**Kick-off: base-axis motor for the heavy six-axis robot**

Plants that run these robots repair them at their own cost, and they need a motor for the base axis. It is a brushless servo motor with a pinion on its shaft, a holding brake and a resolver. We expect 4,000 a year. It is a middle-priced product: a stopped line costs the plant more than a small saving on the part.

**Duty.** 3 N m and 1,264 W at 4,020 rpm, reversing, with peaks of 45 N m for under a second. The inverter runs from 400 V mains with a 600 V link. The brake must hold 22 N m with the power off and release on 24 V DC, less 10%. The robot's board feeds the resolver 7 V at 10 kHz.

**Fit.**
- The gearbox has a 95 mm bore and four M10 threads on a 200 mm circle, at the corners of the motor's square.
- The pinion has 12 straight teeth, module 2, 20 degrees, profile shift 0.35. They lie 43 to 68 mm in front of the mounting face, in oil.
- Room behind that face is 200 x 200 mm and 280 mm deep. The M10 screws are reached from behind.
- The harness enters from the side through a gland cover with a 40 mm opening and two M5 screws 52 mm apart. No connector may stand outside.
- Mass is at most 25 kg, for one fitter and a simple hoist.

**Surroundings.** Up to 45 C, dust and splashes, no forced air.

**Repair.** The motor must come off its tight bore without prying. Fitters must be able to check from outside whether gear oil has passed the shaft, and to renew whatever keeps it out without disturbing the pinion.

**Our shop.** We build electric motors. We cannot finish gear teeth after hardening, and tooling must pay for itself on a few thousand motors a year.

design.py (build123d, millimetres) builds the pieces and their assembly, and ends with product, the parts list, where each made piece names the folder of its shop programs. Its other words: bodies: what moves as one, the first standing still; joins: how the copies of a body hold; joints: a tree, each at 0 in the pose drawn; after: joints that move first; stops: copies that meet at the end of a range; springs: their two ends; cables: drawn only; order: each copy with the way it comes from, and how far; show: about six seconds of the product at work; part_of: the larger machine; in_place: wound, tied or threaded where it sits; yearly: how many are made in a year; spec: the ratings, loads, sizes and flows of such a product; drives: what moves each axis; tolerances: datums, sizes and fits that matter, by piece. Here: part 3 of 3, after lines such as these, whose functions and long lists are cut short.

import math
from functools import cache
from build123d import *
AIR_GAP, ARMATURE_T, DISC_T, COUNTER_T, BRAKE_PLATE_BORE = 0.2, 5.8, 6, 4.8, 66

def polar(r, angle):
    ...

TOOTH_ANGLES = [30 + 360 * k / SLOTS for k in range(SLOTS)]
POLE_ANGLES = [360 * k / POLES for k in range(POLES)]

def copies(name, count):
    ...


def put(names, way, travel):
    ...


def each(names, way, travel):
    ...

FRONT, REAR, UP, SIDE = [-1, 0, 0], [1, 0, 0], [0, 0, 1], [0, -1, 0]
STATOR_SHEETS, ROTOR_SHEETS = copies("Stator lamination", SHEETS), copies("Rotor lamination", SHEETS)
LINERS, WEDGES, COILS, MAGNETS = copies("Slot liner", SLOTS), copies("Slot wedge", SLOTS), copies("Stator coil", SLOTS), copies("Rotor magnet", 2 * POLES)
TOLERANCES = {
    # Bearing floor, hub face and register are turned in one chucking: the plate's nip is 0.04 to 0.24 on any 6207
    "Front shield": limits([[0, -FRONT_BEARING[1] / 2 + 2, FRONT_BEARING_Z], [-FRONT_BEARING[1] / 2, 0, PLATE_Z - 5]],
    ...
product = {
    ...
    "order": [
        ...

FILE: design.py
        {"group": "stator", "steps": [
            *each(STATOR_SHEETS, REAR, 10),
            put("Stator key-1", [0, *polar(1, TOOTH_ANGLES[0])], 10),
            put(LINERS, REAR, 90),
            put("End insulator-1", FRONT, 20), put("End insulator-2", REAR, 20),
            *[{"put": [coil], "in_place": "wound"} for coil in COILS],
            put(WEDGES, REAR, 110),
            put(copies("Thermistor", 3), REAR, 20)]},
        put("@stator", REAR, 160),  # once it has cooled, the housing's registers are bored to size, true to the stator's bore; then it is drilled and painted
        put("Dowel-1", FRONT, 20), put("Dowel-2", REAR, 20),
        {"group": "brake", "steps": [
            put("Brake body-1", REAR, 30),
            put("Brake coil-1", FRONT, 30),
            put(copies("Brake spring", 6), FRONT, 30),
            put(copies("Brake sleeve", 3), FRONT, 30),
            put("Brake armature-1", FRONT, 30),
            put("Friction disc-1", FRONT, 30),  # centred on a dummy hub until the springs clamp it
            put("Brake counterplate-1", FRONT, 30),
            put(copies("Brake screw, thread lock", 3), FRONT, 50)]},
        {"group": "rear end", "steps": [
            put("Rear shield-1", REAR, 40),
            put(["Lead bush-1", "Brake lead bush-1"], REAR, 20),
            put("Register O-ring-2", FRONT, 20),
            put("Wave spring-1", FRONT, 30),  # stuck in with grease
            put("Bearing O-ring-1", FRONT, 20),
            put("@brake", FRONT, 40),
            put(copies("Brake mounting screw, thread lock", 3), REAR, 30)]},
        put("@rear end", REAR, 90),  # the stator's leads are passed through their bush first, and drawn taut as it closes
        put(copies("Rear screw, thread lock", 4), REAR, 50),
        {"group": "front end", "steps": [
            put("Front shield-1", FRONT, 60),
            put(["Front bearing outer ring-1", "Front bearing inner ring-1"], REAR, 40),
            put("Bearing plate-1", REAR, 20),
            put(copies("Plate screw, thread lock", 4), REAR, 30),
            put("Register O-ring-1", REAR, 20)]},
        {"group": "rotor core", "steps": each(ROTOR_SHEETS, REAR, 10)},
        {"group": "rotor", "steps": [
            put("Shaft-1", UP, 60),
            put("Pinion-1", FRONT, 50),
            *each(["Balance plate-1", "@rotor core"], REAR, 175),
            *[put(magnet, [0, *polar(1, a)], 20) for magnet, a in zip(MAGNETS, 2 * POLE_ANGLES)],
            put("Balance plate-2", REAR, 100),
            {"put": ["Rotor band-1"], "in_place": "wound"},
            put("Hub key-1", [0, 1, 0], 20),
            put("Brake hub-1", REAR, 80),
            put("Hub circlip-1", REAR, 60),
            put(["Rear bearing outer ring-1", "Rear bearing inner ring-1"], REAR, 60),
            put("@front end", FRONT, 120),  # a sleeve presses on the inner ring
            put("Bearing circlip-1", FRONT, 90),
            put("Shaft seal-1", FRONT, 80)]},
        # The rotor is lowered pinion up, guided against the magnets' pull at both ends: by a mandrel in its tapped centre that runs in a bush in the
        # resolver's nest, and by two guide rods in the front screws' threads. With 24 V on the brake it is turned until its hub finds the disc's teeth.
        put("@rotor", FRONT, 220),
        put(copies("Front screw, thread lock", 4), FRONT, 70),
        put("Resolver key-1", [0, 1, 0], 20),
        put(["Resolver rotor-1", "Resolver stator-1"], REAR, 40),  # the stator is turned to electrical zero before it is clamped
        put("Resolver cap-1", REAR, 20),
        put("Resolver screw, thread lock-1", REAR, 30),
        put(copies("Resolver clamp", 3), REAR, 30),
        put(copies("Clamp screw, thread lock", 3), REAR, 30),
        put("Earth lug-1", REAR, 30),
        put("Earth washer-1", REAR, 30),
        put("Earth screw-1", REAR, 30),
        {"group": "plugs", "steps": [
            put("Resolver guard-1", FRONT, 30),
            put(["Power plug-1", "Signal plug-1"], REAR, 30),  # their contacts are crimped on after the leads have passed the bushes
            {"put": ["Power plug tie-1", "Signal plug tie-1"], "in_place": "tied"}]},
        put("@plugs", REAR, 40),
        put(copies("Guard screw, thread lock", 2), REAR, 50),
        put("Box gasket-1", REAR, 60),
        put("Connection box-1", REAR, 60),
        put(copies("Box screw, thread lock", 4), REAR, 70),
        put("Lid O-ring-1", REAR, 20),
        put("Lid-1", REAR, 20),
        put(copies("Lid screw, thread lock", 7), REAR, 30),
        put("Port plug-1", UP, 20),
        put("Opening blank-1", SIDE, 20),
        put("Label-1", SIDE, 20),
        put("Flange O-ring-1", FRONT, 80),
    ],
    "show": [
        {"move": {"brake": AIR_GAP}, "seconds": 0.5},
        {"move": {"shaft": 720}, "seconds": 2.5},
        {"move": {"shaft": 0}, "seconds": 2.5},
        {"move": {"brake": 0}, "seconds": 0.5},
    ],
    "tolerances": TOLERANCES,
    "spec": {"size": [317, 178, 178], "grams": 22400, "mates": [["Front shield-1", "PCD 200"]], "volts": 400, "watts": 1264, "rpm": 4020,
             "loads": [{"joint": "shaft", "newton_metres": 45}]},
}
